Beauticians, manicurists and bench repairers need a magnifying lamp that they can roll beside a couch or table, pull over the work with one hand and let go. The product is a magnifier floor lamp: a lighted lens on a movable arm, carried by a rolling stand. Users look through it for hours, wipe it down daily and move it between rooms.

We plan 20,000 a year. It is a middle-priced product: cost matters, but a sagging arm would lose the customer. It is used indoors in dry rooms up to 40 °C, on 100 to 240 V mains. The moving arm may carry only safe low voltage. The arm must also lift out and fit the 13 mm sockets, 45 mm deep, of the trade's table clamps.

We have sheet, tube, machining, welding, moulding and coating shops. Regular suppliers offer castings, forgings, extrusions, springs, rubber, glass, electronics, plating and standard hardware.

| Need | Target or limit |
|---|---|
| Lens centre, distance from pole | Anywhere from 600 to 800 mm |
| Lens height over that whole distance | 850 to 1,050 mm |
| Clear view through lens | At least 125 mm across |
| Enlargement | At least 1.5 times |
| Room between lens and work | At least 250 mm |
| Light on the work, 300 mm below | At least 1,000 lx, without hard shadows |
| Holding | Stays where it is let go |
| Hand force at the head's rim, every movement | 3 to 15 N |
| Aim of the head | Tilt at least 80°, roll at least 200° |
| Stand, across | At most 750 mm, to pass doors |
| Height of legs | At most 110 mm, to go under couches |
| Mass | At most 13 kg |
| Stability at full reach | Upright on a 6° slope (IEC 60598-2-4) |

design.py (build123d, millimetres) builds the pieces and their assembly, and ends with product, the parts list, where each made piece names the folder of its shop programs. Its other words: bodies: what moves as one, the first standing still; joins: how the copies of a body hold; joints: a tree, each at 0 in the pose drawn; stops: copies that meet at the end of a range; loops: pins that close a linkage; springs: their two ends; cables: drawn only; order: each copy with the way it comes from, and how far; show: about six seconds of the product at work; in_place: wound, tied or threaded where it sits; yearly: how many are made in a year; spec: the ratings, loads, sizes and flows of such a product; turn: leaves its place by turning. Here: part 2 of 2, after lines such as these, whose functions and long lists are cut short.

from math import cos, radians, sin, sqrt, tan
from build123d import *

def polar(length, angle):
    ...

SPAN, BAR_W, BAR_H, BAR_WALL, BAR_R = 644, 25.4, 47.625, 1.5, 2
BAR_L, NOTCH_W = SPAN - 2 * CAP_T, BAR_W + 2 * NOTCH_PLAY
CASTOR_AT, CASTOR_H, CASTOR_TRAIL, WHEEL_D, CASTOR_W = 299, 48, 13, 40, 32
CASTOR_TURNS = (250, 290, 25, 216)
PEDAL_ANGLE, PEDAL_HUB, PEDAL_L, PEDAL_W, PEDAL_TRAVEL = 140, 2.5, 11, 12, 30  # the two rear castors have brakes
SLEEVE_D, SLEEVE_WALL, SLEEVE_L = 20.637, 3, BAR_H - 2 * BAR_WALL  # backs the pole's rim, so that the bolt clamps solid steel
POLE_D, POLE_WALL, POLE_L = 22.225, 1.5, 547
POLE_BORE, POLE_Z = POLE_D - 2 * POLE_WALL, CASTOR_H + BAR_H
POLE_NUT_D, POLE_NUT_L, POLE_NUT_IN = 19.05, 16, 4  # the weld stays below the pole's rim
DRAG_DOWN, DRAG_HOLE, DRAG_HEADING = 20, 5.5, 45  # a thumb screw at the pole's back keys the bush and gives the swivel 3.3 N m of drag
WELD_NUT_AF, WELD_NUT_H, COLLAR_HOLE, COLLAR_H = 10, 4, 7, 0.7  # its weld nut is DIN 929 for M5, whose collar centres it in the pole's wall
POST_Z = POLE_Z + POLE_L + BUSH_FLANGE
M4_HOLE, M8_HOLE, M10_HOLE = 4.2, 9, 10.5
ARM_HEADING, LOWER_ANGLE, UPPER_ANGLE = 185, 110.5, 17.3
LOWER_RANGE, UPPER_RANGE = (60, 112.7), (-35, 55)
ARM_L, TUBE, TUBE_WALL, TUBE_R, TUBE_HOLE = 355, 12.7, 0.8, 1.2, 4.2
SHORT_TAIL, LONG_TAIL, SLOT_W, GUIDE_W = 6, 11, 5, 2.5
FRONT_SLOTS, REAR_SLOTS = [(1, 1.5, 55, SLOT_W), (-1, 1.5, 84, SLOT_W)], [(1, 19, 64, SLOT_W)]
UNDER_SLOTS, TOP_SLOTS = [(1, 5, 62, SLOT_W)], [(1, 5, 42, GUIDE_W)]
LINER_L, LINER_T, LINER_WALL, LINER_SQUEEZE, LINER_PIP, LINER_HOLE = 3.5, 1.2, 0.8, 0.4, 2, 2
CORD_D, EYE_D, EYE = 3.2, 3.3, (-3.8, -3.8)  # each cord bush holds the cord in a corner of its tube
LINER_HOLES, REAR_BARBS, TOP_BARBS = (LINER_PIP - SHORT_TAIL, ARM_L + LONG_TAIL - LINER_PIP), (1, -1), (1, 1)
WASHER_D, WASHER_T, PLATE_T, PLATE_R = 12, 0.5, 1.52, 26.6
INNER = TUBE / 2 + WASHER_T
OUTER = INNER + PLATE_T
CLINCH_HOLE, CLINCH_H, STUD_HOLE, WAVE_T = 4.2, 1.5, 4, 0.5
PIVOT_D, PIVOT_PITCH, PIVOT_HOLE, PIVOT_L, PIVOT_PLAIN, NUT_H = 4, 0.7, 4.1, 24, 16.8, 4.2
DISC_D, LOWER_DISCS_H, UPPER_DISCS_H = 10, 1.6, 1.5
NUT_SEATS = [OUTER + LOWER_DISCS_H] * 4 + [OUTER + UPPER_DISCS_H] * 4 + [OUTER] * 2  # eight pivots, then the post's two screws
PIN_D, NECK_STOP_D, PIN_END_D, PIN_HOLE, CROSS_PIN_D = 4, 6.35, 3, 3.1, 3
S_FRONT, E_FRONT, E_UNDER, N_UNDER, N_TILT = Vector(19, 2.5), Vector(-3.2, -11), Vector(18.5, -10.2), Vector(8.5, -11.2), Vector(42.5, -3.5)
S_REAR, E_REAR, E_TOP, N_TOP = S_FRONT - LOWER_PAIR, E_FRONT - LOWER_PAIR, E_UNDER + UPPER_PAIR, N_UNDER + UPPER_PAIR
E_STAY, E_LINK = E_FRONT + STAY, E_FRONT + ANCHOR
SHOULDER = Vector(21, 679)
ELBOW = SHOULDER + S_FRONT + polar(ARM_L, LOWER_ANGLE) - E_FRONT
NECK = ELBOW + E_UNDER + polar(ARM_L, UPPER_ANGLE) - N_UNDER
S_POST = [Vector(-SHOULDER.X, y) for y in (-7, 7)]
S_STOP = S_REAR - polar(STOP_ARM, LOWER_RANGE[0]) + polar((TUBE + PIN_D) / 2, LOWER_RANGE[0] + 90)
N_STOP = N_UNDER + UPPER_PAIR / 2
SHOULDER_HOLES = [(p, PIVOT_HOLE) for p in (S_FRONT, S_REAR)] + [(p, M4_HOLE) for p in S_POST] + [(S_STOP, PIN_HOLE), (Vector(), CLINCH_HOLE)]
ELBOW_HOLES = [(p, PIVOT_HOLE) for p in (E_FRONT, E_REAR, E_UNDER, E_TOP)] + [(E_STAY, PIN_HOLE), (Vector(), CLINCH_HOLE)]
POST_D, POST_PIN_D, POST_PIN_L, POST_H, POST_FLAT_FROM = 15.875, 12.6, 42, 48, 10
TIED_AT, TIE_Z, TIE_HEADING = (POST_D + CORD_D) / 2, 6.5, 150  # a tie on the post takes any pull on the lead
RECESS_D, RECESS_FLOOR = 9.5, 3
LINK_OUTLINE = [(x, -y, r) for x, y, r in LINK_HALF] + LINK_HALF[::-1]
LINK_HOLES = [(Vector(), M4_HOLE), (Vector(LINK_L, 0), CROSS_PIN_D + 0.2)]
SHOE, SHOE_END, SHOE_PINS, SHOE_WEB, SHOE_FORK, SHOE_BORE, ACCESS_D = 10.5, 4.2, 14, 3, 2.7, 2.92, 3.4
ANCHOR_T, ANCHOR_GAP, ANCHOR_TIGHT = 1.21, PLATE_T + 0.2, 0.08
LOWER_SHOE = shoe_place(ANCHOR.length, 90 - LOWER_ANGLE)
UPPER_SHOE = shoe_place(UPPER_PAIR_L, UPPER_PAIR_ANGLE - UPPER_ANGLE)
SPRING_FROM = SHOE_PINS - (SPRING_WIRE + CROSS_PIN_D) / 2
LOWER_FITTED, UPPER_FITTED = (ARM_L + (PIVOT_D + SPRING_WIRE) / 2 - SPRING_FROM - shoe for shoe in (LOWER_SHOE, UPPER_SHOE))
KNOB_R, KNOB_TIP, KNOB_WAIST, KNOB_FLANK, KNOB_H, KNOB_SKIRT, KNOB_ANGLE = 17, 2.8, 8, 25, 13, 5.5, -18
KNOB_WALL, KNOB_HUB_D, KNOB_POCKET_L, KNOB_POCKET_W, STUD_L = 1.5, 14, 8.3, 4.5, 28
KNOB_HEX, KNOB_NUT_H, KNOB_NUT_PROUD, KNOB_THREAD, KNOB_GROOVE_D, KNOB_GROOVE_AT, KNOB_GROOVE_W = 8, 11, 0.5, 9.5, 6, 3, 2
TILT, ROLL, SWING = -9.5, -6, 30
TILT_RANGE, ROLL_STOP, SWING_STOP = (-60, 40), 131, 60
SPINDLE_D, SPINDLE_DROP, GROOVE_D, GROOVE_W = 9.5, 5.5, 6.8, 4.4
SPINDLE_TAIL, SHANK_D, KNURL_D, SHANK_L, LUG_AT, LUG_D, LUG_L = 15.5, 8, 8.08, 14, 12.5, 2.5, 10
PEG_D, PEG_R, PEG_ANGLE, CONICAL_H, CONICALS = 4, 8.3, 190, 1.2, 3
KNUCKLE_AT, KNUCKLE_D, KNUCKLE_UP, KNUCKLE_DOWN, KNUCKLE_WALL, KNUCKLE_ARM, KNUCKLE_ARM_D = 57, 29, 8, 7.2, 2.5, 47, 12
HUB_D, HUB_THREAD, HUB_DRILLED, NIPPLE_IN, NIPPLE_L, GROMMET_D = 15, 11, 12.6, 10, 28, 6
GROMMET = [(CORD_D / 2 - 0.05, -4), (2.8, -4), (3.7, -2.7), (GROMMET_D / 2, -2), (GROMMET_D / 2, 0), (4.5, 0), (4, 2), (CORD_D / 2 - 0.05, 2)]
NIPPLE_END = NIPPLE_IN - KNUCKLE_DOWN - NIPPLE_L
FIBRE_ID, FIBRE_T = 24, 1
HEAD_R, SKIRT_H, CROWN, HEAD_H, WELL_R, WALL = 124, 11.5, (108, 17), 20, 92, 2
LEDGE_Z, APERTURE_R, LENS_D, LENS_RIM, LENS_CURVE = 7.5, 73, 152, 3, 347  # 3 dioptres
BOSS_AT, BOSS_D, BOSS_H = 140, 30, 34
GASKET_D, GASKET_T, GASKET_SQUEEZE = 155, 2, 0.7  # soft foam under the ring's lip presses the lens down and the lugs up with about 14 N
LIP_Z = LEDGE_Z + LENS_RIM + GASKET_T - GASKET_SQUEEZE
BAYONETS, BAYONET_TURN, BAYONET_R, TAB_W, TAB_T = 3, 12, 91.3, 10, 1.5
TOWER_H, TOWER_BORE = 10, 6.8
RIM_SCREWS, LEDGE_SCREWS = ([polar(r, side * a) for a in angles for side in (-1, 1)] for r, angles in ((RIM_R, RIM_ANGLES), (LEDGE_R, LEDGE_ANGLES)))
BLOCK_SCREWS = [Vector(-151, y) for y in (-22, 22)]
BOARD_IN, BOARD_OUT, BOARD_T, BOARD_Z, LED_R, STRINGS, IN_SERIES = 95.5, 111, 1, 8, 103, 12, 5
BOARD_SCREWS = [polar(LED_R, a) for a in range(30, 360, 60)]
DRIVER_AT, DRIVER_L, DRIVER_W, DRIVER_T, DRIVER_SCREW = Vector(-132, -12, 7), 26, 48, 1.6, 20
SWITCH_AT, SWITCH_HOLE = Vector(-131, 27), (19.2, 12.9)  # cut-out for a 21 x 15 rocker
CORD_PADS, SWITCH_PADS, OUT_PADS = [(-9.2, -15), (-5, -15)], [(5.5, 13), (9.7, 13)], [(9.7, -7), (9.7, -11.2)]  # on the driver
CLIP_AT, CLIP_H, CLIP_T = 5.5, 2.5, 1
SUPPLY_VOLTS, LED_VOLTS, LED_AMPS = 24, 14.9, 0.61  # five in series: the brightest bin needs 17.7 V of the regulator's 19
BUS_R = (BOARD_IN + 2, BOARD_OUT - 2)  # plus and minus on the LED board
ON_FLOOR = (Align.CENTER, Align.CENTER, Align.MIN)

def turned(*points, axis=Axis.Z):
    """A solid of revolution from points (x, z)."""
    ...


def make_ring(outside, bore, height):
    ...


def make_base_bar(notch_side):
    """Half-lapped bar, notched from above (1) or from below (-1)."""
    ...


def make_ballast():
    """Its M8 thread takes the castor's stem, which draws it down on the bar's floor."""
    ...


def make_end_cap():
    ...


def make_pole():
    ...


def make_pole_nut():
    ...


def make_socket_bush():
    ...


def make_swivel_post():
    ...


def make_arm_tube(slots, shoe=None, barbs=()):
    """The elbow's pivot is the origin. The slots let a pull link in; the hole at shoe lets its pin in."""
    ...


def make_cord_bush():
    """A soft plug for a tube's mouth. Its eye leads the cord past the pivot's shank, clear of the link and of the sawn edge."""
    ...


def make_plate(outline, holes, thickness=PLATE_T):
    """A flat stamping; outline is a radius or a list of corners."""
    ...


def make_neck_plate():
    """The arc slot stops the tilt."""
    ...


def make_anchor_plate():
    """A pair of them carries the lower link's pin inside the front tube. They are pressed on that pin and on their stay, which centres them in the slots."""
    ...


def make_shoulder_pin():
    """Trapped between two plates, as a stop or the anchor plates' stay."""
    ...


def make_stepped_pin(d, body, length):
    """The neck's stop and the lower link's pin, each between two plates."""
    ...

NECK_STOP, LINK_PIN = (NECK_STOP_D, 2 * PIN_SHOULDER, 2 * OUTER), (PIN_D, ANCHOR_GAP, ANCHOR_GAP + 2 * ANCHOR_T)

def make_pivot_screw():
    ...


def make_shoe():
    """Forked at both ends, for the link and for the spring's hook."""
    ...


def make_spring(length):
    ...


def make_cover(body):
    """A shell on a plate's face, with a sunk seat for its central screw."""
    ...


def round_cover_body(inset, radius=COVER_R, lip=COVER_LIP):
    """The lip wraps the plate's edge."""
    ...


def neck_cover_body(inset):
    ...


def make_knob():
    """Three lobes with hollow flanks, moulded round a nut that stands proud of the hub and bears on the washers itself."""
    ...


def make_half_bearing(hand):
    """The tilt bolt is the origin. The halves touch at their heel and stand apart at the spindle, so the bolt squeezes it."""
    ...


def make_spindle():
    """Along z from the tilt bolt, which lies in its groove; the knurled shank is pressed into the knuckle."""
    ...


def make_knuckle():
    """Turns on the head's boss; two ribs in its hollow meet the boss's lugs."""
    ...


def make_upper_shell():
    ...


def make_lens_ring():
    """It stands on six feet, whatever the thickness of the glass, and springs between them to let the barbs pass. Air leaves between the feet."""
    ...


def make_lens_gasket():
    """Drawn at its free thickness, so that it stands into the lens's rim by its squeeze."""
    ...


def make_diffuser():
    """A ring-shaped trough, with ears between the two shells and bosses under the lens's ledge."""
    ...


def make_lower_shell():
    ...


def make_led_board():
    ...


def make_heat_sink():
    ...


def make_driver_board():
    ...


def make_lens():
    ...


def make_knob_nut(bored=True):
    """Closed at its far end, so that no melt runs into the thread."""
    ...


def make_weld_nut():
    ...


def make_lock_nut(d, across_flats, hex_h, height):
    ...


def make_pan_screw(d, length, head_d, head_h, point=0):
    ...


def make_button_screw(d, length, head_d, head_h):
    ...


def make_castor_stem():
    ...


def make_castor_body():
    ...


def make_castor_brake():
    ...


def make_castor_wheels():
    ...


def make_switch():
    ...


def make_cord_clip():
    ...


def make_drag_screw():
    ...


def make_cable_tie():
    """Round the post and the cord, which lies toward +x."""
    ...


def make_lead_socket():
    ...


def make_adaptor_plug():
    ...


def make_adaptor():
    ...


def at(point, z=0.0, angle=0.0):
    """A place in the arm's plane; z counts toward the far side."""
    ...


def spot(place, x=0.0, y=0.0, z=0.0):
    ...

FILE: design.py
def way(place, x=0.0, y=0.0, z=0.0):
    return list((place * Pos(x, y, z)).position - place.position)


FLIP, ALONG_X = Rot(180, 0, 0), Rot(0, 90, 0)
LEGS = [Rot(0, 0, a) for a in (0, 90, 180, 270)]
CASTORS = [leg * Pos(CASTOR_AT, 0, CASTOR_H) for leg in LEGS]

CASTOR_BODIES = [Pos(c.position) * Rot(0, 0, a) for c, a in zip(CASTORS, CASTOR_TURNS)]
AXLES = [c * Pos(-CASTOR_TRAIL, 0, WHEEL_D / 2 - CASTOR_H) * Rot(90, 0, 0) for c in CASTOR_BODIES]
PEDALS = [axle * Pos(polar(WHEEL_D / 2 + 2.5 + PEDAL_HUB, PEDAL_ANGLE)) * Rot(-90, 0, 0) for axle in AXLES[:2]]
DRAG = Rot(0, 0, DRAG_HEADING) * Pos(0, 0, POLE_Z + POLE_L - DRAG_DOWN) * ALONG_X
TIE = Pos(0, 0, POST_Z + TIE_Z) * Rot(0, 0, TIE_HEADING)
FRONT, REAR = (at(ELBOW + p, 0, LOWER_ANGLE + 180) for p in (E_FRONT, E_REAR))
UNDER, TOP = (at(ELBOW + p, 0, UPPER_ANGLE) for p in (E_UNDER, E_TOP))
BUSHES = [tube * end * Rot(0, 0, 90 - 90 * side) for tube, barbs in ((REAR, REAR_BARBS), (TOP * FLIP, TOP_BARBS))
          for end, side in zip((Pos(-SHORT_TAIL, 0) * Rot(0, -90, 0), Pos(ARM_L + LONG_TAIL, 0) * ALONG_X), barbs)]
SHOES = [FRONT * Pos(LOWER_SHOE, 0), UNDER * Pos(UPPER_SHOE, 0)]
LINKS = [at(ELBOW + eye, 0, Vector(1, 0).get_signed_angle(pivot + polar(shoe, angle) - eye, Vector(0, 0, 1)))
         for eye, pivot, shoe, angle in ((E_LINK, E_FRONT, LOWER_SHOE, LOWER_ANGLE + 180), (E_TOP, E_UNDER, UPPER_SHOE, UPPER_ANGLE))]
TILT_BOLT = NECK + N_TILT
PIVOTS = [SHOULDER + S_FRONT, SHOULDER + S_REAR, ELBOW + E_FRONT, ELBOW + E_REAR, ELBOW + E_UNDER, ELBOW + E_TOP, NECK + N_UNDER, NECK + N_TOP]
POST_BOLTS = [SHOULDER + p for p in S_POST]
KNOB = at(TILT_BOLT, -OUTER - CONICALS * CONICAL_H, KNOB_ANGLE) * FLIP
SIDES = [at(p) * side for p in (SHOULDER, ELBOW, NECK) for side in (FLIP, Location())]
JAWS = at(TILT_BOLT, 0, TILT)
SPINDLE = JAWS * Pos(0, -SPINDLE_DROP) * Rot(-90 + ROLL, 0, 0)
KNUCKLE = SPINDLE * Pos(KNUCKLE_AT, 0)
HEAD = KNUCKLE * Rot(0, 0, SWING) * Pos(BOSS_AT, 0, -KNUCKLE_DOWN - FIBRE_T - BOSS_H)
UNDER_BOSS = KNUCKLE * Pos(0, 0, -KNUCKLE_DOWN - FIBRE_T - 1.5 * WALL) * FLIP
DRIVER, SWITCH = HEAD * Pos(DRIVER_AT), HEAD * Pos(SWITCH_AT)
CLIP = DRIVER * Pos(0, -DRIVER_SCREW, DRIVER_T)
ADAPTOR, SOCKET = Pos(190, 65), Pos(70, 75, 5) * ALONG_X  # on the floor behind a leg
PLUG = SOCKET * Pos(0, 0, 34)

if __name__ == "__main__":
    ballast, cap, castor_stem, castor_body, castor_wheels = make_ballast(), make_end_cap(), make_castor_stem(), make_castor_body(), make_castor_wheels()
    shoulder_plate, elbow_plate, neck_plate = make_plate(PLATE_R, SHOULDER_HOLES), make_plate(PLATE_R, ELBOW_HOLES), make_neck_plate()
    link, shoe, pin, cord_bush = make_plate(LINK_OUTLINE, LINK_HOLES), make_shoe(), make_shoulder_pin(), make_cord_bush()
    cover, neck_cover, anchor_plate, pedal = make_cover(round_cover_body), make_cover(neck_cover_body), make_anchor_plate(), make_castor_brake()
    washer, clinch_nut = make_ring(WASHER_D, 4.3, WASHER_T), make_ring(6.3, 3, CLINCH_H) + Pos(0, 0, -0.9) * make_ring(CLINCH_HOLE, 3, 0.9)

    lower_discs, upper_discs, conical = make_ring(DISC_D, 4.2, LOWER_DISCS_H), make_ring(DISC_D, 4.2, UPPER_DISCS_H), make_ring(9, 4.3, CONICAL_H)
    pivot_screw, lock_nut = make_pivot_screw(), make_lock_nut(4, 7, 3.2, NUT_H)
    post_screw, cover_screw = make_pan_screw(4, 22, 8, 3.1), make_pan_screw(3, 6, 5.6, 2.4)
    small_screw, large_screw = make_pan_screw(2.2, 7, 4.2, 1.8, 1.8), make_pan_screw(2.9, 12, 5.5, 2.4, 2.3)
    shoe_pin = Cylinder(CROSS_PIN_D / 2, 10, align=ON_FLOOR)
    assembly = Compound(children=[
        Pos(0, 0, CASTOR_H + BAR_H / 2) * make_base_bar(1),  # Lower base bar-1
        Pos(0, 0, CASTOR_H + BAR_H / 2) * Rot(0, 0, 90) * make_base_bar(-1),  # Upper base bar-1
        *[c * Pos(0, 0, BAR_WALL) * ballast for c in CASTORS],  # Ballast
        *[leg * Pos(BAR_L / 2, 0, CASTOR_H + BAR_H / 2) * ALONG_X * Rot(0, 0, 90) * cap for leg in LEGS],  # End cap
        *[c * castor_stem for c in CASTORS],  # Castor stem
        *[c * castor_body for c in CASTOR_BODIES],  # Castor body
        *[c * castor_wheels for c in AXLES],  # Castor wheels
        *[c * pedal for c in PEDALS],  # Castor brake
        Pos(0, 0, CASTOR_H + BAR_WALL) * make_ring(SLEEVE_D, SLEEVE_D - 2 * SLEEVE_WALL, SLEEVE_L),  # Base sleeve-1
        Pos(0, 0, POLE_Z) * Rot(0, 0, DRAG_HEADING) * make_pole(),  # Pole-1
        Pos(0, 0, POLE_Z + POLE_NUT_IN) * make_pole_nut(),  # Pole nut-1
        Pos(0, 0, CASTOR_H - 2) * make_ring(20, M10_HOLE, 2),  # Washer-1

        Pos(0, 0, CASTOR_H - 4.2) * make_ring(18.1, 10.2, 2.2),  # Split washer-1
        Pos(0, 0, CASTOR_H - 4.2) * FLIP * make_button_screw(10, 70, 17.5, 5.5),  # Pole bolt-1
        Pos(0, 0, POLE_Z + POLE_L) * Rot(0, 0, DRAG_HEADING) * make_socket_bush(),  # Socket bush-1
        DRAG * Pos(0, 0, POLE_D / 2) * make_weld_nut(),  # Weld nut-1
        DRAG * Pos(0, 0, POST_PIN_D / 2 + 12) * make_drag_screw(),  # Drag screw-1
        Pos(0, 0, POST_Z) * Rot(0, 0, ARM_HEADING) * make_swivel_post(),  # Swivel post-1
        TIE * make_cable_tie(),  # Cable tie-1
        *[at(SHOULDER, z) * shoulder_plate for z in (-OUTER, INNER)],  # Shoulder plate
        *[at(ELBOW, z) * elbow_plate for z in (-OUTER, INNER)],  # Elbow plate
        *[at(NECK, z) * neck_plate for z in (-OUTER, INNER)],  # Neck plate
        FRONT * make_arm_tube(FRONT_SLOTS, LOWER_SHOE),  # Front tube-1
        REAR * make_arm_tube(REAR_SLOTS, barbs=REAR_BARBS),  # Rear tube-1
        UNDER * make_arm_tube(UNDER_SLOTS, UPPER_SHOE),  # Under tube-1
        TOP * FLIP * make_arm_tube(TOP_SLOTS, barbs=TOP_BARBS),  # Top tube-1
        *[place * cord_bush for place in BUSHES],  # Cord bush
        *[at(ELBOW + E_FRONT, z) * anchor_plate for z in (-ANCHOR_GAP / 2 - ANCHOR_T, ANCHOR_GAP / 2)],  # Anchor plate
        LINKS[0] * make_stepped_pin(*LINK_PIN),  # Link pin-1
        *[place * Pos(0, 0, -PLATE_T / 2) * link for place in LINKS],  # Pull link
        *[place * shoe for place in SHOES],  # Spring shoe
        *[place * Pos(x, 0, -5) * shoe_pin for place in SHOES for x in (0, SHOE_PINS)],  # Shoe pin
        SHOES[0] * Pos(SPRING_FROM, 0) * ALONG_X * Rot(0, 0, 90) * make_spring(LOWER_FITTED),  # Lower spring-1
        SHOES[1] * Pos(SPRING_FROM, 0) * ALONG_X * Rot(0, 0, 90) * make_spring(UPPER_FITTED),  # Upper spring-1
        *[at(p) * pin for p in (SHOULDER + S_STOP, ELBOW + E_STAY)],  # Shoulder pin
        at(NECK + N_STOP) * make_stepped_pin(*NECK_STOP),  # Neck stop-1
        *[at(p, z) * washer for p in PIVOTS + [TILT_BOLT] for z in (-INNER, TUBE / 2)],  # Friction washer
        *[at(p, OUTER) * lower_discs for p in PIVOTS[:4]],  # Lower disc springs
        *[at(p, OUTER) * upper_discs for p in PIVOTS[4:]],  # Upper disc springs
        *[at(p, -OUTER) * FLIP * pivot_screw for p in PIVOTS],  # Pivot screw
        *[at(p, -OUTER) * FLIP * post_screw for p in POST_BOLTS],  # Post screw
        *[at(p, z) * lock_nut for p, z in zip(PIVOTS + POST_BOLTS, NUT_SEATS)],  # Lock nut
        at(TILT_BOLT, OUTER) * FLIP * Cylinder(4 / 2, STUD_L, align=ON_FLOOR),  # Tilt bolt-1
        *[at(TILT_BOLT, -OUTER - n * CONICAL_H) * FLIP * conical for n in range(CONICALS)],  # Conical spring washer
        KNOB * make_knob(),  # Knob-1
        KNOB * make_knob_nut(),  # Knob nut-1
        *[side * Pos(0, 0, OUTER) * clinch_nut for side in SIDES],  # Clinch nut
        *[side * Pos(0, 0, OUTER) * cover for side in SIDES[:4]],  # Round cover
        *[side * Pos(0, 0, OUTER) * neck_cover for side in SIDES[4:]],  # Neck cover
        *[side * Pos(0, 0, OUTER + CLINCH_H + RECESS_FLOOR) * cover_screw for side in SIDES],  # Cover screw
        JAWS * FLIP * make_half_bearing(-1),  # Near half bearing-1
        JAWS * make_half_bearing(1),  # Far half bearing-1
        SPINDLE * ALONG_X * make_spindle(),  # Spindle-1
        SPINDLE * Pos(-LUG_AT, 0, -6.3) * Cylinder(LUG_D / 2, LUG_L, align=ON_FLOOR),  # Roll stop pin-1
        KNUCKLE * make_knuckle(),  # Knuckle-1
        KNUCKLE * Pos(0, 0, KNUCKLE_UP) * turned(*GROMMET),  # Cord grip-1
        KNUCKLE * Pos(0, 0, NIPPLE_END) * make_ring(10, 7, NIPPLE_L),  # Lamp nipple-1
        KNUCKLE * Pos(0, 0, -KNUCKLE_DOWN - FIBRE_T) * make_ring(KNUCKLE_D, FIBRE_ID, FIBRE_T),  # Fibre washer-1
        UNDER_BOSS * make_ring(25, M10_HOLE, 2),  # Boss washer-1
        UNDER_BOSS * Pos(0, 0, 2) * make_ring(20, M10_HOLE, WAVE_T),  # Wave washer-1
        UNDER_BOSS * Pos(0, 0, 2 + WAVE_T) * make_lock_nut(10, 17, 6.5, 10),  # Nipple nut-1
        HEAD * make_upper_shell(),  # Upper shell-1
        HEAD * Pos(0, 0, LEDGE_Z) * make_lens(),  # Lens-1
        HEAD * make_lens_ring(),  # Lens ring-1
        HEAD * Pos(0, 0, LIP_Z - GASKET_T) * make_lens_gasket(),  # Lens gasket-1
        HEAD * Pos(0, 0, BOARD_Z + BOARD_T) * make_heat_sink(),  # Heat sink-1
        HEAD * Pos(0, 0, BOARD_Z + BOARD_T) * FLIP * make_led_board(),  # LED board-1
        HEAD * make_diffuser(),  # Diffuser-1
        HEAD * make_lower_shell(),  # Lower shell-1
        DRIVER * make_driver_board(),  # Driver board-1
        SWITCH * FLIP * make_switch(),  # Switch-1
        *[HEAD * Pos(p.X, p.Y, LEDGE_Z) * small_screw for p in LEDGE_SCREWS],  # Small screw
        *[HEAD * Pos(p.X, p.Y, BOARD_Z) * FLIP * small_screw for p in BOARD_SCREWS],  # Small screw
        CLIP * make_cord_clip(),  # Cord clip-1
        *[place * small_screw for place in (CLIP * Pos(0, 0, CLIP_T), DRIVER * Pos(0, DRIVER_SCREW, DRIVER_T))],  # Small screw
        *[HEAD * Pos(p.X, p.Y, z) * FLIP * large_screw for points, z in ((RIM_SCREWS, 0), (BLOCK_SCREWS, TOWER_H)) for p in points],  # Shell screw
        SOCKET * make_lead_socket(),  # Lead socket-1
        PLUG * make_adaptor_plug(),  # Adaptor plug-1
        ADAPTOR * make_adaptor(),  # Mains adaptor-1
    ])


def copies(name, *numbers):
    return [f"{name}-{n}" for n in numbers]


def span(name, first, last):
    return copies(name, *range(first, last + 1))


def made(name, material, finish, **more):
    return {name: {"folder": name.lower().replace(" ", "_"), "material": material, "finish": finish, **more}}


def thread(male, d, pitch, start, end):
    return {"male": male, "d": d, "pitch": pitch, "from": [0, 0, start], "to": [0, 0, end]}


def hinge(name, on, moves, place, axis=(0, 0, 1), **more):
    return {"name": name, "type": "hinge", "on": on, "moves": moves, "at": spot(place), "axis": way(place, *axis), **more}


def put(names, place=Location(), towards=(0, 0, 1), travel=40):
    return {"put": names, "from": way(place, *towards), "travel": travel}


PAINT, PLASTIC, BLACK = "#e4e7ee paint", "#e4e7ee plastic", "blackened steel"
CASTOR = "twin-wheel castor 40 mm, M8 x 15 stem with locking patch, in sets of two free and two braked"
ARM, UP, DOWN, FORWARD, BACK = at(Vector()), (0, 0, 1), (0, 0, -1), (1, 0, 0), (-1, 0, 0)
REACH, LIFT = ([a - pose for a in limits] for limits, pose in ((LOWER_RANGE, LOWER_ANGLE), (UPPER_RANGE, UPPER_ANGLE)))
# The lamp's own cord hangs down the pole's back to a socket on the floor
# The adaptor's lead gives 2 m more, and pulls out if it is snagged; it is drawn short
LEAD = [("stand", ADAPTOR, (-35, 0, 13), BACK), ("stand", PLUG, (0, 0, 26), DOWN)]
# In the arm the cord runs through the two tubes without springs, held clear of the pivots' plain shanks, and has a loop of slack at each joint
# The loops last to the ends of all ranges together: 53 mm at the elbow, and 134 mm at the neck, where it bows to the knob's side
EYES = [[(body, bush, (*EYE, z), heading) for z in depths] for body, bush, depths, heading in zip(
    ["rear tube"] * 2 + ["top tube"] * 2, BUSHES, [(-14, LINER_T), (LINER_T, -14), (LINER_T, -14), (-14, LINER_T)], (UP, DOWN, DOWN, UP))]
CORD = [("stand", SOCKET, (0, 0, 0), DOWN), ("stand", Location(), (30, 35, 50), (-1, -1, 4)),
        ("stand", Location(), (14, 14, POLE_Z + 30), UP), ("stand", Location(), (4, 12.6, POST_Z - 40), UP),
        ("shoulder", TIE, (9.2, -9.2, -8), (0.1, 0.6, 1)), ("shoulder", TIE, (TIED_AT, 0, 1), UP), ("shoulder", at(SHOULDER), (3, -17, -1), (1, 0.2, -0.3)),
        *EYES[1], *EYES[0], ("elbow", at(ELBOW), (-27.5, 20, -2), (0.6, 0.8, 0.2)), ("elbow", at(ELBOW), (-11, 24, 2), (0.9, -0.5, 0.2)), *EYES[2], *EYES[3],
        ("neck", at(NECK), (44, 29, -29), (1, 0.2, -0.8)), ("knuckle", at(NECK), (93, 16, -24), (0.2, -0.5, 0.8)),
        ("knuckle", KNUCKLE, (0, 0, KNUCKLE_UP + 2), DOWN), ("knuckle", KNUCKLE, (0, 0, NIPPLE_END), DOWN),
        ("head", DRIVER, (-7, 3, 6), (0, -1, 0)), *[("head", CLIP, (-CLIP_AT, y, CLIP_H), (0, -1, 0)) for y in (3, -3)]]
CORES = [[("head", CLIP, (x - CLIP_AT, -3, CLIP_H), (0, -1, 0)), ("head", CLIP, (5 * x - CLIP_AT, -3, 8), (0, 1, 0)), ("head", DRIVER, (*pad, DRIVER_T), DOWN)]
         for x, pad in zip((-0.7, 0.7), CORD_PADS)]
SWITCH_WIRES = [[("head", DRIVER, (*pad, DRIVER_T), UP), ("head", SWITCH, (x, -8, 14.5), (0, 1, 0)), ("head", SWITCH, (x, -1, 14.5), (0, 1, 0))]
                for x, pad in zip((-3.5, 3.5), SWITCH_PADS)]
LED_WIRES = [[("head", DRIVER, (*pad, DRIVER_T), UP), ("head", HEAD, (-115.5, pad[1] - 6, BOARD_Z), (0.3, 0.6, -1)), ("head", HEAD, (-r - 2, -4, 5.5), (0.5, 1, 0)),
              ("head", HEAD, (-r, 0, BOARD_Z), UP)] for r, pad in zip(BUS_R, OUT_PADS)]

product = {
    "name": "Magnifier floor lamp",
    "yearly": 20000,
    "pieces": {
        **made("Lower base bar", "mild steel S235", PAINT), **made("Upper base bar", "mild steel S235", PAINT),
        **made("Ballast", "mild steel S235", BLACK), **made("End cap", "PP", PLASTIC), **made("Base sleeve", "mild steel S235", "zinc steel"),
        **made("Pole", "mild steel S235", PAINT), **made("Pole nut", "mild steel S235", PAINT), **made("Socket bush", "PA6", PLASTIC),
        **made("Swivel post", "free-cutting steel 11SMnPb30", PAINT),
        **made("Shoulder plate", "structural steel S355", BLACK), **made("Elbow plate", "structural steel S355", BLACK),
        **made("Neck plate", "structural steel S355", BLACK),
        **made("Front tube", "structural steel S355", PAINT), **made("Rear tube", "structural steel S355", PAINT),
        **made("Under tube", "structural steel S355", PAINT), **made("Top tube", "structural steel S355", PAINT),
        **made("Pull link", "steel DC01", BLACK), **made("Spring shoe", "PA6", "white plastic"), **made("Cord bush", "TPE", PLASTIC),
        **made("Lower spring", "spring steel", BLACK), **made("Upper spring", "spring steel", BLACK),
        **made("Shoulder pin", "bolt steel 23MnB4", "zinc steel"), **made("Neck stop", "free-cutting steel 11SMnPb30", "zinc steel"),
        **made("Anchor plate", "structural steel S355", BLACK), **made("Link pin", "free-cutting steel 11SMnPb30", "zinc steel"),
        **made("Pivot screw", "bolt steel 23MnB4", "zinc steel", threads=[thread(True, PIVOT_D, PIVOT_PITCH, -PIVOT_L, -PIVOT_PLAIN - 1)]),

        **made("Round cover", "ABS", PLASTIC), **made("Neck cover", "ABS", PLASTIC), **made("Knob", "PA6", PLASTIC),
        **made("Near half bearing", "zinc", "chrome"), **made("Far half bearing", "zinc", "chrome"),
        **made("Spindle", "free-cutting steel 11SMnPb30", "zinc steel"), **made("Knuckle", "zinc", PAINT),
        **made("Upper shell", "PC-ABS V0", PLASTIC), **made("Lower shell", "PC-ABS V0", PLASTIC), **made("Lens ring", "ABS", PLASTIC),
        **made("Lens gasket", "foam", "grey plastic"), **made("Diffuser", "PC", "opal white plastic"), **made("Heat sink", "aluminium 1050-H14", "black paint"),
        **made("LED board", "FR4", "white plastic"), **made("Driver board", "FR4", "green plastic"),
        "Castor stem": {"bought": CASTOR, "finish": BLACK, "material": "steel", "threads": [thread(True, 8, 1.25, 0, 15)]},
        "Castor body": {"bought": CASTOR, "finish": "black plastic", "material": "PA6", "grams": 15},
        "Castor wheels": {"bought": CASTOR, "finish": "black plastic", "material": "PA6", "grams": 20},
        "Castor brake": {"bought": CASTOR, "finish": "black plastic", "material": "PA6", "grams": 1},
        "Weld nut": {"bought": "hexagon weld nut DIN 929 for M5", "material": "mild steel S235", "finish": PAINT, "threads": [thread(False, 5, 0.8, -COLLAR_H, WELD_NUT_H)]},
        "Drag screw": {"bought": "knurled thumb screw M5 x 12 with brass tip", "material": "steel", "finish": "zinc steel", "threads": [thread(True, 5, 0.8, -12, 0)]},
        "Washer": {"bought": "ISO7089 M10"}, "Pole bolt": {"bought": "ISO7380 M10x70"}, "Wave washer": {"bought": "DIN137 M10"},
        "Split washer": {"bought": "spring lock washer DIN 127 for M10", "material": "spring steel", "finish": "zinc steel"},
        "Shoe pin": {"bought": "grooved pin ISO 8740 3 x 10", "material": "steel", "finish": "zinc steel"},
        "Roll stop pin": {"bought": "slotted spring pin 2.5 x 10", "material": "spring steel", "finish": BLACK},
        "Friction washer": {"bought": "fibre washer 4.3 x 12 x 0.5", "material": "phenolic laminate", "finish": "dark grey plastic"},
        "Post screw": {"bought": "ISO7045 M4x22"}, "Tilt bolt": {"bought": "STUD M4x28"},
        "Knob nut": {"bought": "closed hexagon insert for moulding in, grooved, for M4, 8 across flats, 11 long", "material": "brass C360", "finish": "brass",
                     "threads": [thread(False, 4, 0.7, 0, KNOB_THREAD)]},
        "Lock nut": {"bought": "all-metal lock nut DIN 980 V for M4", "material": "steel", "finish": "zinc steel", "threads": [thread(False, 4, 0.7, 0, NUT_H)]},
        "Lower disc springs": {"bought": "stack of three disc springs DIN 2093, 10 x 4.2 x 0.4, in series", "material": "spring steel", "finish": BLACK},

        "Upper disc springs": {"bought": "stack of two disc springs DIN 2093, 10 x 4.2 x 0.6, in series", "material": "spring steel", "finish": BLACK},
        "Conical spring washer": {"bought": "conical spring washer DIN 6796 for M4, 4.3 x 9 x 1", "material": "spring steel", "finish": BLACK},
        "Clinch nut": {"bought": "CLINCH M3"}, "Cover screw": {"bought": "ISO7045 M3x6"},
        "Cord grip": {"bought": "strain-relief grommet for 3.2 mm cord", "material": "TPE", "finish": PLASTIC},
        "Lamp nipple": {"bought": "threaded lamp tube M10 x 1 x 28", "material": "steel", "finish": "zinc steel", "threads": [thread(True, 10, 1, 0, NIPPLE_L)]},
        "Fibre washer": {"bought": "fibre washer 24 x 29 x 1", "material": "phenolic laminate", "finish": "dark grey plastic"},
        "Boss washer": {"bought": "plain washer 10.5 x 25 x 2", "material": "steel", "finish": "zinc steel"},
        "Nipple nut": {"bought": "nylon-insert nut DIN 985 M10 x 1", "material": "steel", "finish": "zinc steel", "threads": [thread(False, 10, 1, 0, 10)]},
        "Lens": {"bought": "biconvex glass lens 152 mm, 3 dioptres, edge 2.8 to 3.2 thick", "material": "glass", "finish": "#8fcfbc clear"},
        "Switch": {"bought": "SWITCH rocker"}, "Cord clip": {"bought": "nylon cable clamp for 3.2 mm cord", "material": "PA6", "finish": "white plastic"},
        "Small screw": {"bought": "TAPPING 2.2x7"}, "Shell screw": {"bought": "TAPPING 2.9x12"},
        "Cable tie": {"bought": "nylon cable tie 2.5 x 100", "material": "PA6", "finish": PLASTIC},
        "Lead socket": {"bought": "DC socket 5.5 x 2.1, moulded on 2.2 m of two-core cord", "material": "PVC", "finish": PLASTIC},
        "Adaptor plug": {"bought": "DC plug 5.5 x 2.1, moulded on the power supply's lead", "material": "PVC", "finish": PLASTIC},
        "Mains adaptor": {"bought": "plug-in power supply 100-240 V to 24 V DC 15 W, class II, fused, with 2 m of lead", "material": "ABS", "finish": PLASTIC, "grams": 110},
    },
    "bodies": {
        "stand": ["Pole-1"],
        **{f"castor {n}": [f"Castor body-{n}"] for n in range(1, 5)}, **{f"wheels {n}": [f"Castor wheels-{n}"] for n in range(1, 5)},
        **{f"brake {n}": [f"Castor brake-{n}"] for n in (1, 2)},
        "shoulder": ["Swivel post-1", "Cable tie-1", "Shoulder pin-1", *span("Shoulder plate", 1, 2), *span("Friction washer", 1, 4), *span("Pivot screw", 1, 2),
                     *span("Lower disc springs", 1, 2), *span("Post screw", 1, 2), *copies("Lock nut", 1, 2, 9, 10),
                     *span("Clinch nut", 1, 2), *span("Round cover", 1, 2), *span("Cover screw", 1, 2)],
        "front tube": ["Front tube-1"], "rear tube": ["Rear tube-1", *span("Cord bush", 1, 2)],
        "elbow": ["Shoulder pin-2", "Link pin-1", *span("Anchor plate", 1, 2), *span("Elbow plate", 1, 2), *span("Friction washer", 5, 12), *span("Pivot screw", 3, 6),
                  *span("Lower disc springs", 3, 4), *span("Upper disc springs", 1, 2), *span("Lock nut", 3, 6),
                  *span("Clinch nut", 3, 4), *span("Round cover", 3, 4), *span("Cover screw", 3, 4)],
        "under tube": ["Under tube-1"], "top tube": ["Top tube-1", *span("Cord bush", 3, 4)],
        "lower link": ["Pull link-1"], "lower shoe": ["Spring shoe-1", "Lower spring-1", *span("Shoe pin", 1, 2)],
        "upper link": ["Pull link-2"], "upper shoe": ["Spring shoe-2", "Upper spring-1", *span("Shoe pin", 3, 4)],
        "neck": ["Neck stop-1", *span("Neck plate", 1, 2), *span("Friction washer", 13, 18), *span("Pivot screw", 7, 8), *span("Upper disc springs", 3, 4),
                 *span("Lock nut", 7, 8), "Tilt bolt-1", *span("Conical spring washer", 1, CONICALS), "Knob-1", "Knob nut-1",
                 *span("Clinch nut", 5, 6), *span("Neck cover", 1, 2), *span("Cover screw", 5, 6)],
        "half bearings": ["Near half bearing-1", "Far half bearing-1"],
        "knuckle": ["Knuckle-1", "Spindle-1", "Roll stop pin-1", "Cord grip-1", "Lamp nipple-1", "Boss washer-1", "Wave washer-1", "Nipple nut-1"],
        "head": ["Upper shell-1", "Lower shell-1", "Fibre washer-1", "Lens-1", "Lens ring-1", "Lens gasket-1", "Heat sink-1", "LED board-1", "Diffuser-1", "Driver board-1",
                 "Switch-1", "Cord clip-1", *span("Small screw", 1, 16), *span("Shell screw", 1, 10)],
    },
    "joins": [
        ["Pole nut-1", "Pole-1", "weld"],  # MIG fillet in the pole's mouth
        ["Weld nut-1", "Pole-1", "weld"],  # two MIG tacks
        ["Socket bush-1", "Pole-1", "press"], ["Cable tie-1", "Swivel post-1", "tie"],
        *[[f"End cap-{n}", "Lower base bar-1" if n % 2 else "Upper base bar-1", "snap"] for n in range(1, 5)],
        *[[f"Clinch nut-{n + 1}", plate, "press"] for n, plate in enumerate(f"{name} plate-{k}" for name in ("Shoulder", "Elbow", "Neck") for k in (1, 2))],
        *[[f"Shoe pin-{n}", f"Spring shoe-{(n + 1) // 2}", "press"] for n in range(1, 5)],
        *[[f"Cord bush-{n}", "Rear tube-1" if n < 3 else "Top tube-1", "snap"] for n in range(1, 5)],
        ["Tilt bolt-1", "Neck plate-2", "press"], ["Knob-1", "Knob nut-1", "overmould"],
        *[[pin, f"Anchor plate-{n}", "press"] for pin in ("Link pin-1", "Shoulder pin-2") for n in (1, 2)],
        ["Spindle-1", "Knuckle-1", "press"], ["Roll stop pin-1", "Spindle-1", "press"],
        ["Cord grip-1", "Knuckle-1", "snap"], ["Switch-1", "Lower shell-1", "snap"], ["Lens ring-1", "Upper shell-1", "snap"],
        ["Lens gasket-1", "Lens ring-1", "glue"],  # self-adhesive
        ["LED board-1", "Heat sink-1", "glue"],  # a film of heat-conducting adhesive
        ["Lamp nipple-1", "Knuckle-1", "glue"],  # screwed in with thread locker
    ],
    "joints": [
        *[hinge(f"castor {n + 1}", "stand", f"castor {n + 1}", place) for n, place in enumerate(CASTORS)],
        *[hinge(f"wheels {n + 1}", f"castor {n + 1}", f"wheels {n + 1}", place) for n, place in enumerate(AXLES)],
        *[hinge(f"brake {n}", f"castor {n}", f"brake {n}", place, (0, -1, 0), range=[0, PEDAL_TRAVEL], holds_by=[f"Castor brake-{n}", f"Castor body-{n}"])
          for n, place in enumerate(PEDALS, 1)],
        hinge("swivel", "stand", "shoulder", Pos(0, 0, POST_Z), lifts_off=True, holds_by=["Drag screw-1", "Swivel post-1"]),
        # The washers at all four pivots of a section hold it, and both half bearings the neck; one pair is named for each
        hinge("reach", "shoulder", "rear tube", at(PIVOTS[1]), range=REACH, holds_by=["Friction washer-3", "Rear tube-1"]),
        hinge("rear top", "rear tube", "elbow", REAR),
        hinge("front top", "elbow", "front tube", FRONT),
        hinge("top end", "elbow", "top tube", TOP),
        hinge("lift", "top tube", "neck", at(PIVOTS[7]), DOWN, range=LIFT, holds_by=["Friction washer-15", "Top tube-1"]),
        hinge("under end", "elbow", "under tube", UNDER),
        hinge("lower link", "elbow", "lower link", LINKS[0]),
        hinge("upper link", "elbow", "upper link", LINKS[1]),
        {**hinge("lower shoe", "front tube", "lower shoe", SHOES[0], FORWARD), "type": "slide"},
        {**hinge("upper shoe", "under tube", "upper shoe", SHOES[1], FORWARD), "type": "slide"},
        hinge("tilt", "neck", "half bearings", JAWS, range=[a - TILT for a in TILT_RANGE], holds_by=["Friction washer-17", "Near half bearing-1"]),
        # The tilt bolt rocks the halves about their heel onto the spindle; they are drawn before they close
        hinge("roll", "half bearings", "knuckle", SPINDLE, FORWARD, range=[-ROLL_STOP - ROLL, ROLL_STOP - ROLL], holds_by=["Near half bearing-1", "Spindle-1"]),
        hinge("swing", "knuckle", "head", KNUCKLE, range=[-SWING_STOP - SWING, SWING_STOP - SWING], holds_by=["Fibre washer-1", "Knuckle-1"]),
    ],
    "loops": [{"between": pair, "at": spot(place), "axis": way(ARM, z=1)} for pair, place in (
        (["shoulder", "front tube"], at(PIVOTS[0])), (["neck", "under tube"], at(PIVOTS[6])),
        (["lower link", "lower shoe"], SHOES[0]), (["upper link", "upper shoe"], SHOES[1]))],
    "stops": [*[{"joint": "reach", "at": a, "between": ["Rear tube-1", stop]} for a, stop in zip(REACH, ("Shoulder pin-1", "Front tube-1"))],
              *[{"joint": "lift", "at": a, "between": ["Top tube-1", "Neck stop-1"]} for a in LIFT]],
    # The far hook turns on its pivot screw, so each spring's length is laid off from that screw's axis
    "springs": [{"copy": f"{name} spring-1", "from": [f"{name.lower()} shoe", spot(tube, ARM_L - fitted)], "to": [bracket, spot(tube, ARM_L)]}
                for name, bracket, tube, fitted in (("Lower", "shoulder", FRONT, LOWER_FITTED), ("Upper", "neck", UNDER, UPPER_FITTED))],
    "cables": [{"d": d, "finish": finish, "through": [[body, spot(place, *point), way(place, *heading)] for body, place, point, heading in route]}
               for d, finish, route in [(CORD_D, PLASTIC, CORD), (CORD_D, PLASTIC, LEAD), *zip([1.3] * 6, ["red plastic", "black plastic"] * 3, CORES + SWITCH_WIRES + LED_WIRES)]],
    # The struts are built slack. Each spring is then drawn to its tube's open end with a hook and hung on a slave pin, which the pivot screw pushes out;
    # the cord is threaded before the plates close and soldered before the head does
    "order": [
        {"group": "pole", "steps": [put(["Pole-1"]), put(["Pole nut-1"], towards=DOWN), put(["Weld nut-1"], DRAG), put(["Socket bush-1"], travel=60)]},
        *[{"group": f"{name} bar", "steps": [put([f"{name} base bar-1"]), *[step for n in ends for step in (
            put([f"Ballast-{n}"], LEGS[n - 1], FORWARD, 300), put([f"Castor {part}-{n}" for part in ("stem", "body", "wheels", "brake")[:4 if n < 3 else 3]], towards=DOWN),
            put([f"End cap-{n}"], LEGS[n - 1], FORWARD))]]} for name, ends in (("Lower", (1, 3)), ("Upper", (2, 4)))],
        {"group": "anchor", "steps": [put(["Anchor plate-1"]), *[put([name], ARM) for name in ("Link pin-1", "Pull link-1", "Anchor plate-2")]]},
        *[{"group": f"{name} strut", "steps": [
            {"group": f"{name} shoe", "steps": [put([f"Spring shoe-{n}"]), put([f"{name} spring-1"], place, FORWARD), put([f"Shoe pin-{2 * n}"], place)]},
            put([tube]), link_step, put([f"@{name} shoe"], place, FORWARD, 330), put([f"Shoe pin-{2 * n - 1}"], place)]}
          for n, name, tube, place, link_step in (
              (1, "Lower", "Front tube-1", FRONT, {"put": ["@anchor"], "path": [way(FRONT, 7.2), way(FRONT, y=-40)]}),
              (2, "Upper", "Under tube-1", UNDER, put(["Pull link-2"], UNDER, (0, 1, 0), 30)))],
        *[{"group": plate, "steps": [put([plate]), put([f"Clinch nut-{n + 1}"] + ["Tilt bolt-1"] * (n == 5), SIDES[n])]}
          for n, plate in enumerate(f"{name} plate-{k}" for name in ("Shoulder", "Elbow", "Neck") for k in (1, 2))],
        *[{"group": tube, "steps": [put([tube]), *[put([f"Cord bush-{n}"], BUSHES[n - 1]) for n in ends]]} for tube, ends in (("Rear tube-1", (1, 2)), ("Top tube-1", (3, 4)))],
        {"group": "knuckle", "steps": [put(["Knuckle-1"]), put(["Spindle-1"], KNUCKLE, BACK), put(["Roll stop pin-1"], KNUCKLE, DOWN),
                                       put(["Lamp nipple-1"], KNUCKLE, DOWN), put(["Cord grip-1"], KNUCKLE)]},
        {"group": "knob", "steps": [put(["Knob nut-1"]), put(["Knob-1"], KNOB)]},
        {"group": "lens ring", "steps": [put(["Lens ring-1"]), put(["Lens gasket-1"], HEAD, DOWN)]},
        {"group": "lower shell", "steps": [put(["Lower shell-1"]), put(["Switch-1"], HEAD, DOWN), put(["Driver board-1"], HEAD),
                                           put(["Cord clip-1"], HEAD), put(span("Small screw", 15, 16), HEAD)]},
        {"group": "arm", "steps": [
            put(["@Elbow plate-1"]), put(span("Pivot screw", 3, 6), ARM, DOWN),
            put(copies("Friction washer", 5, 7, 9, 11), ARM),
            {"group": "upper pair", "steps": [put(["@Upper strut"]), {"put": ["@Top tube-1"], "path": [way(TOP, -12), way(TOP, y=30)]}]},
            {"group": "lower pair", "steps": [put(["@Lower strut"]), put(["Shoulder pin-2"], ARM), put(["@Rear tube-1"], REAR, (0, -1, 0))]},
            put(["@upper pair"], ARM), put(["@lower pair"], ARM),
            put(copies("Friction washer", 6, 8, 10, 12), ARM), put(["@Elbow plate-2"], ARM),
            put(span("Lower disc springs", 3, 4) + span("Upper disc springs", 1, 2), ARM), put(span("Lock nut", 3, 6), ARM),
            {"group": "near shoulder", "steps": [put(["@Shoulder plate-1"]), put(span("Pivot screw", 1, 2) + span("Post screw", 1, 2), ARM, DOWN),
                                                 put(["Friction washer-1", "Friction washer-3", "Shoulder pin-1", "Swivel post-1"], ARM)]},
            put(["@near shoulder"], ARM, DOWN), put(copies("Friction washer", 2, 4), ARM), put(["@Shoulder plate-2"], ARM),
            put(span("Lower disc springs", 1, 2), ARM), put(copies("Lock nut", 1, 2, 9, 10), ARM),
            {"group": "near neck", "steps": [put(["@Neck plate-1"]), put(span("Pivot screw", 7, 8), ARM, DOWN),
                                             put([*copies("Friction washer", 13, 15, 17), "Neck stop-1"], ARM), put(["Near half bearing-1"], ARM)]},
            put(["@near neck"], ARM, DOWN), put(["@knuckle"], ARM), put(["Far half bearing-1"], ARM), put(copies("Friction washer", 14, 16, 18), ARM),
            put(["@Neck plate-2"], ARM), put(span("Upper disc springs", 3, 4), ARM), put(span("Lock nut", 7, 8), ARM),
            put(["Round cover-1", "Round cover-3", "Neck cover-1"], ARM, DOWN, 15), put(copies("Cover screw", 1, 3, 5), ARM, DOWN, 15),
            put(["Round cover-2", "Round cover-4", "Neck cover-2"], ARM, travel=15), put(copies("Cover screw", 2, 4, 6), ARM, travel=15),
            *[put([name], ARM, DOWN) for name in (*span("Conical spring washer", 1, CONICALS), "@knob")], {"put": ["Cable tie-1"], "in_place": "tied"},
            {"group": "upper shell", "steps": [
                put(["Upper shell-1"]), *[put(names, HEAD, DOWN) for names in (["Heat sink-1"], ["LED board-1"], span("Small screw", 9, 14), ["Diffuser-1"])],
                put(span("Small screw", 1, 8), HEAD), put(["Fibre washer-1"], HEAD)]},
            *[put([name], HEAD, DOWN, 60) for name in ("@upper shell", "Boss washer-1", "Wave washer-1", "Nipple nut-1", "@lower shell")],
            put(span("Shell screw", 1, 10), HEAD, DOWN), put(["Lens-1"], HEAD),
            {**put(["@lens ring"], HEAD), "turn": {"at": spot(HEAD), "axis": way(HEAD, z=1), "angle": -BAYONET_TURN}}]},
        put(["@Lower bar"]), put(["Base sleeve-1"], travel=60), put(["@Upper bar"], travel=110), put(["@pole"]),
        *[put([name], towards=DOWN, travel=80) for name in ("Washer-1", "Split washer-1", "Pole bolt-1")],
        put(["@arm"], travel=60), put(["Drag screw-1"], DRAG), put(["Lead socket-1"]), put(["Adaptor plug-1"], PLUG, travel=15), put(["Mains adaptor-1"], towards=(0, 1, 0)),
    ],
    "show": [{"light": True, "seconds": 0.5}, {"move": {"reach": -50, "lift": -30}, "seconds": 2}, {"move": {"tilt": -20, "swing": -30}, "seconds": 1},
             {"move": {"swivel": 35, "lift": 5}, "seconds": 1.2}, {"move": {"reach": 0, "lift": 0, "tilt": 0, "swing": 0, "swivel": 0}, "seconds": 1.8}],
    "spec": {"volts": SUPPLY_VOLTS, "watts": 12, "ip": 20},
}
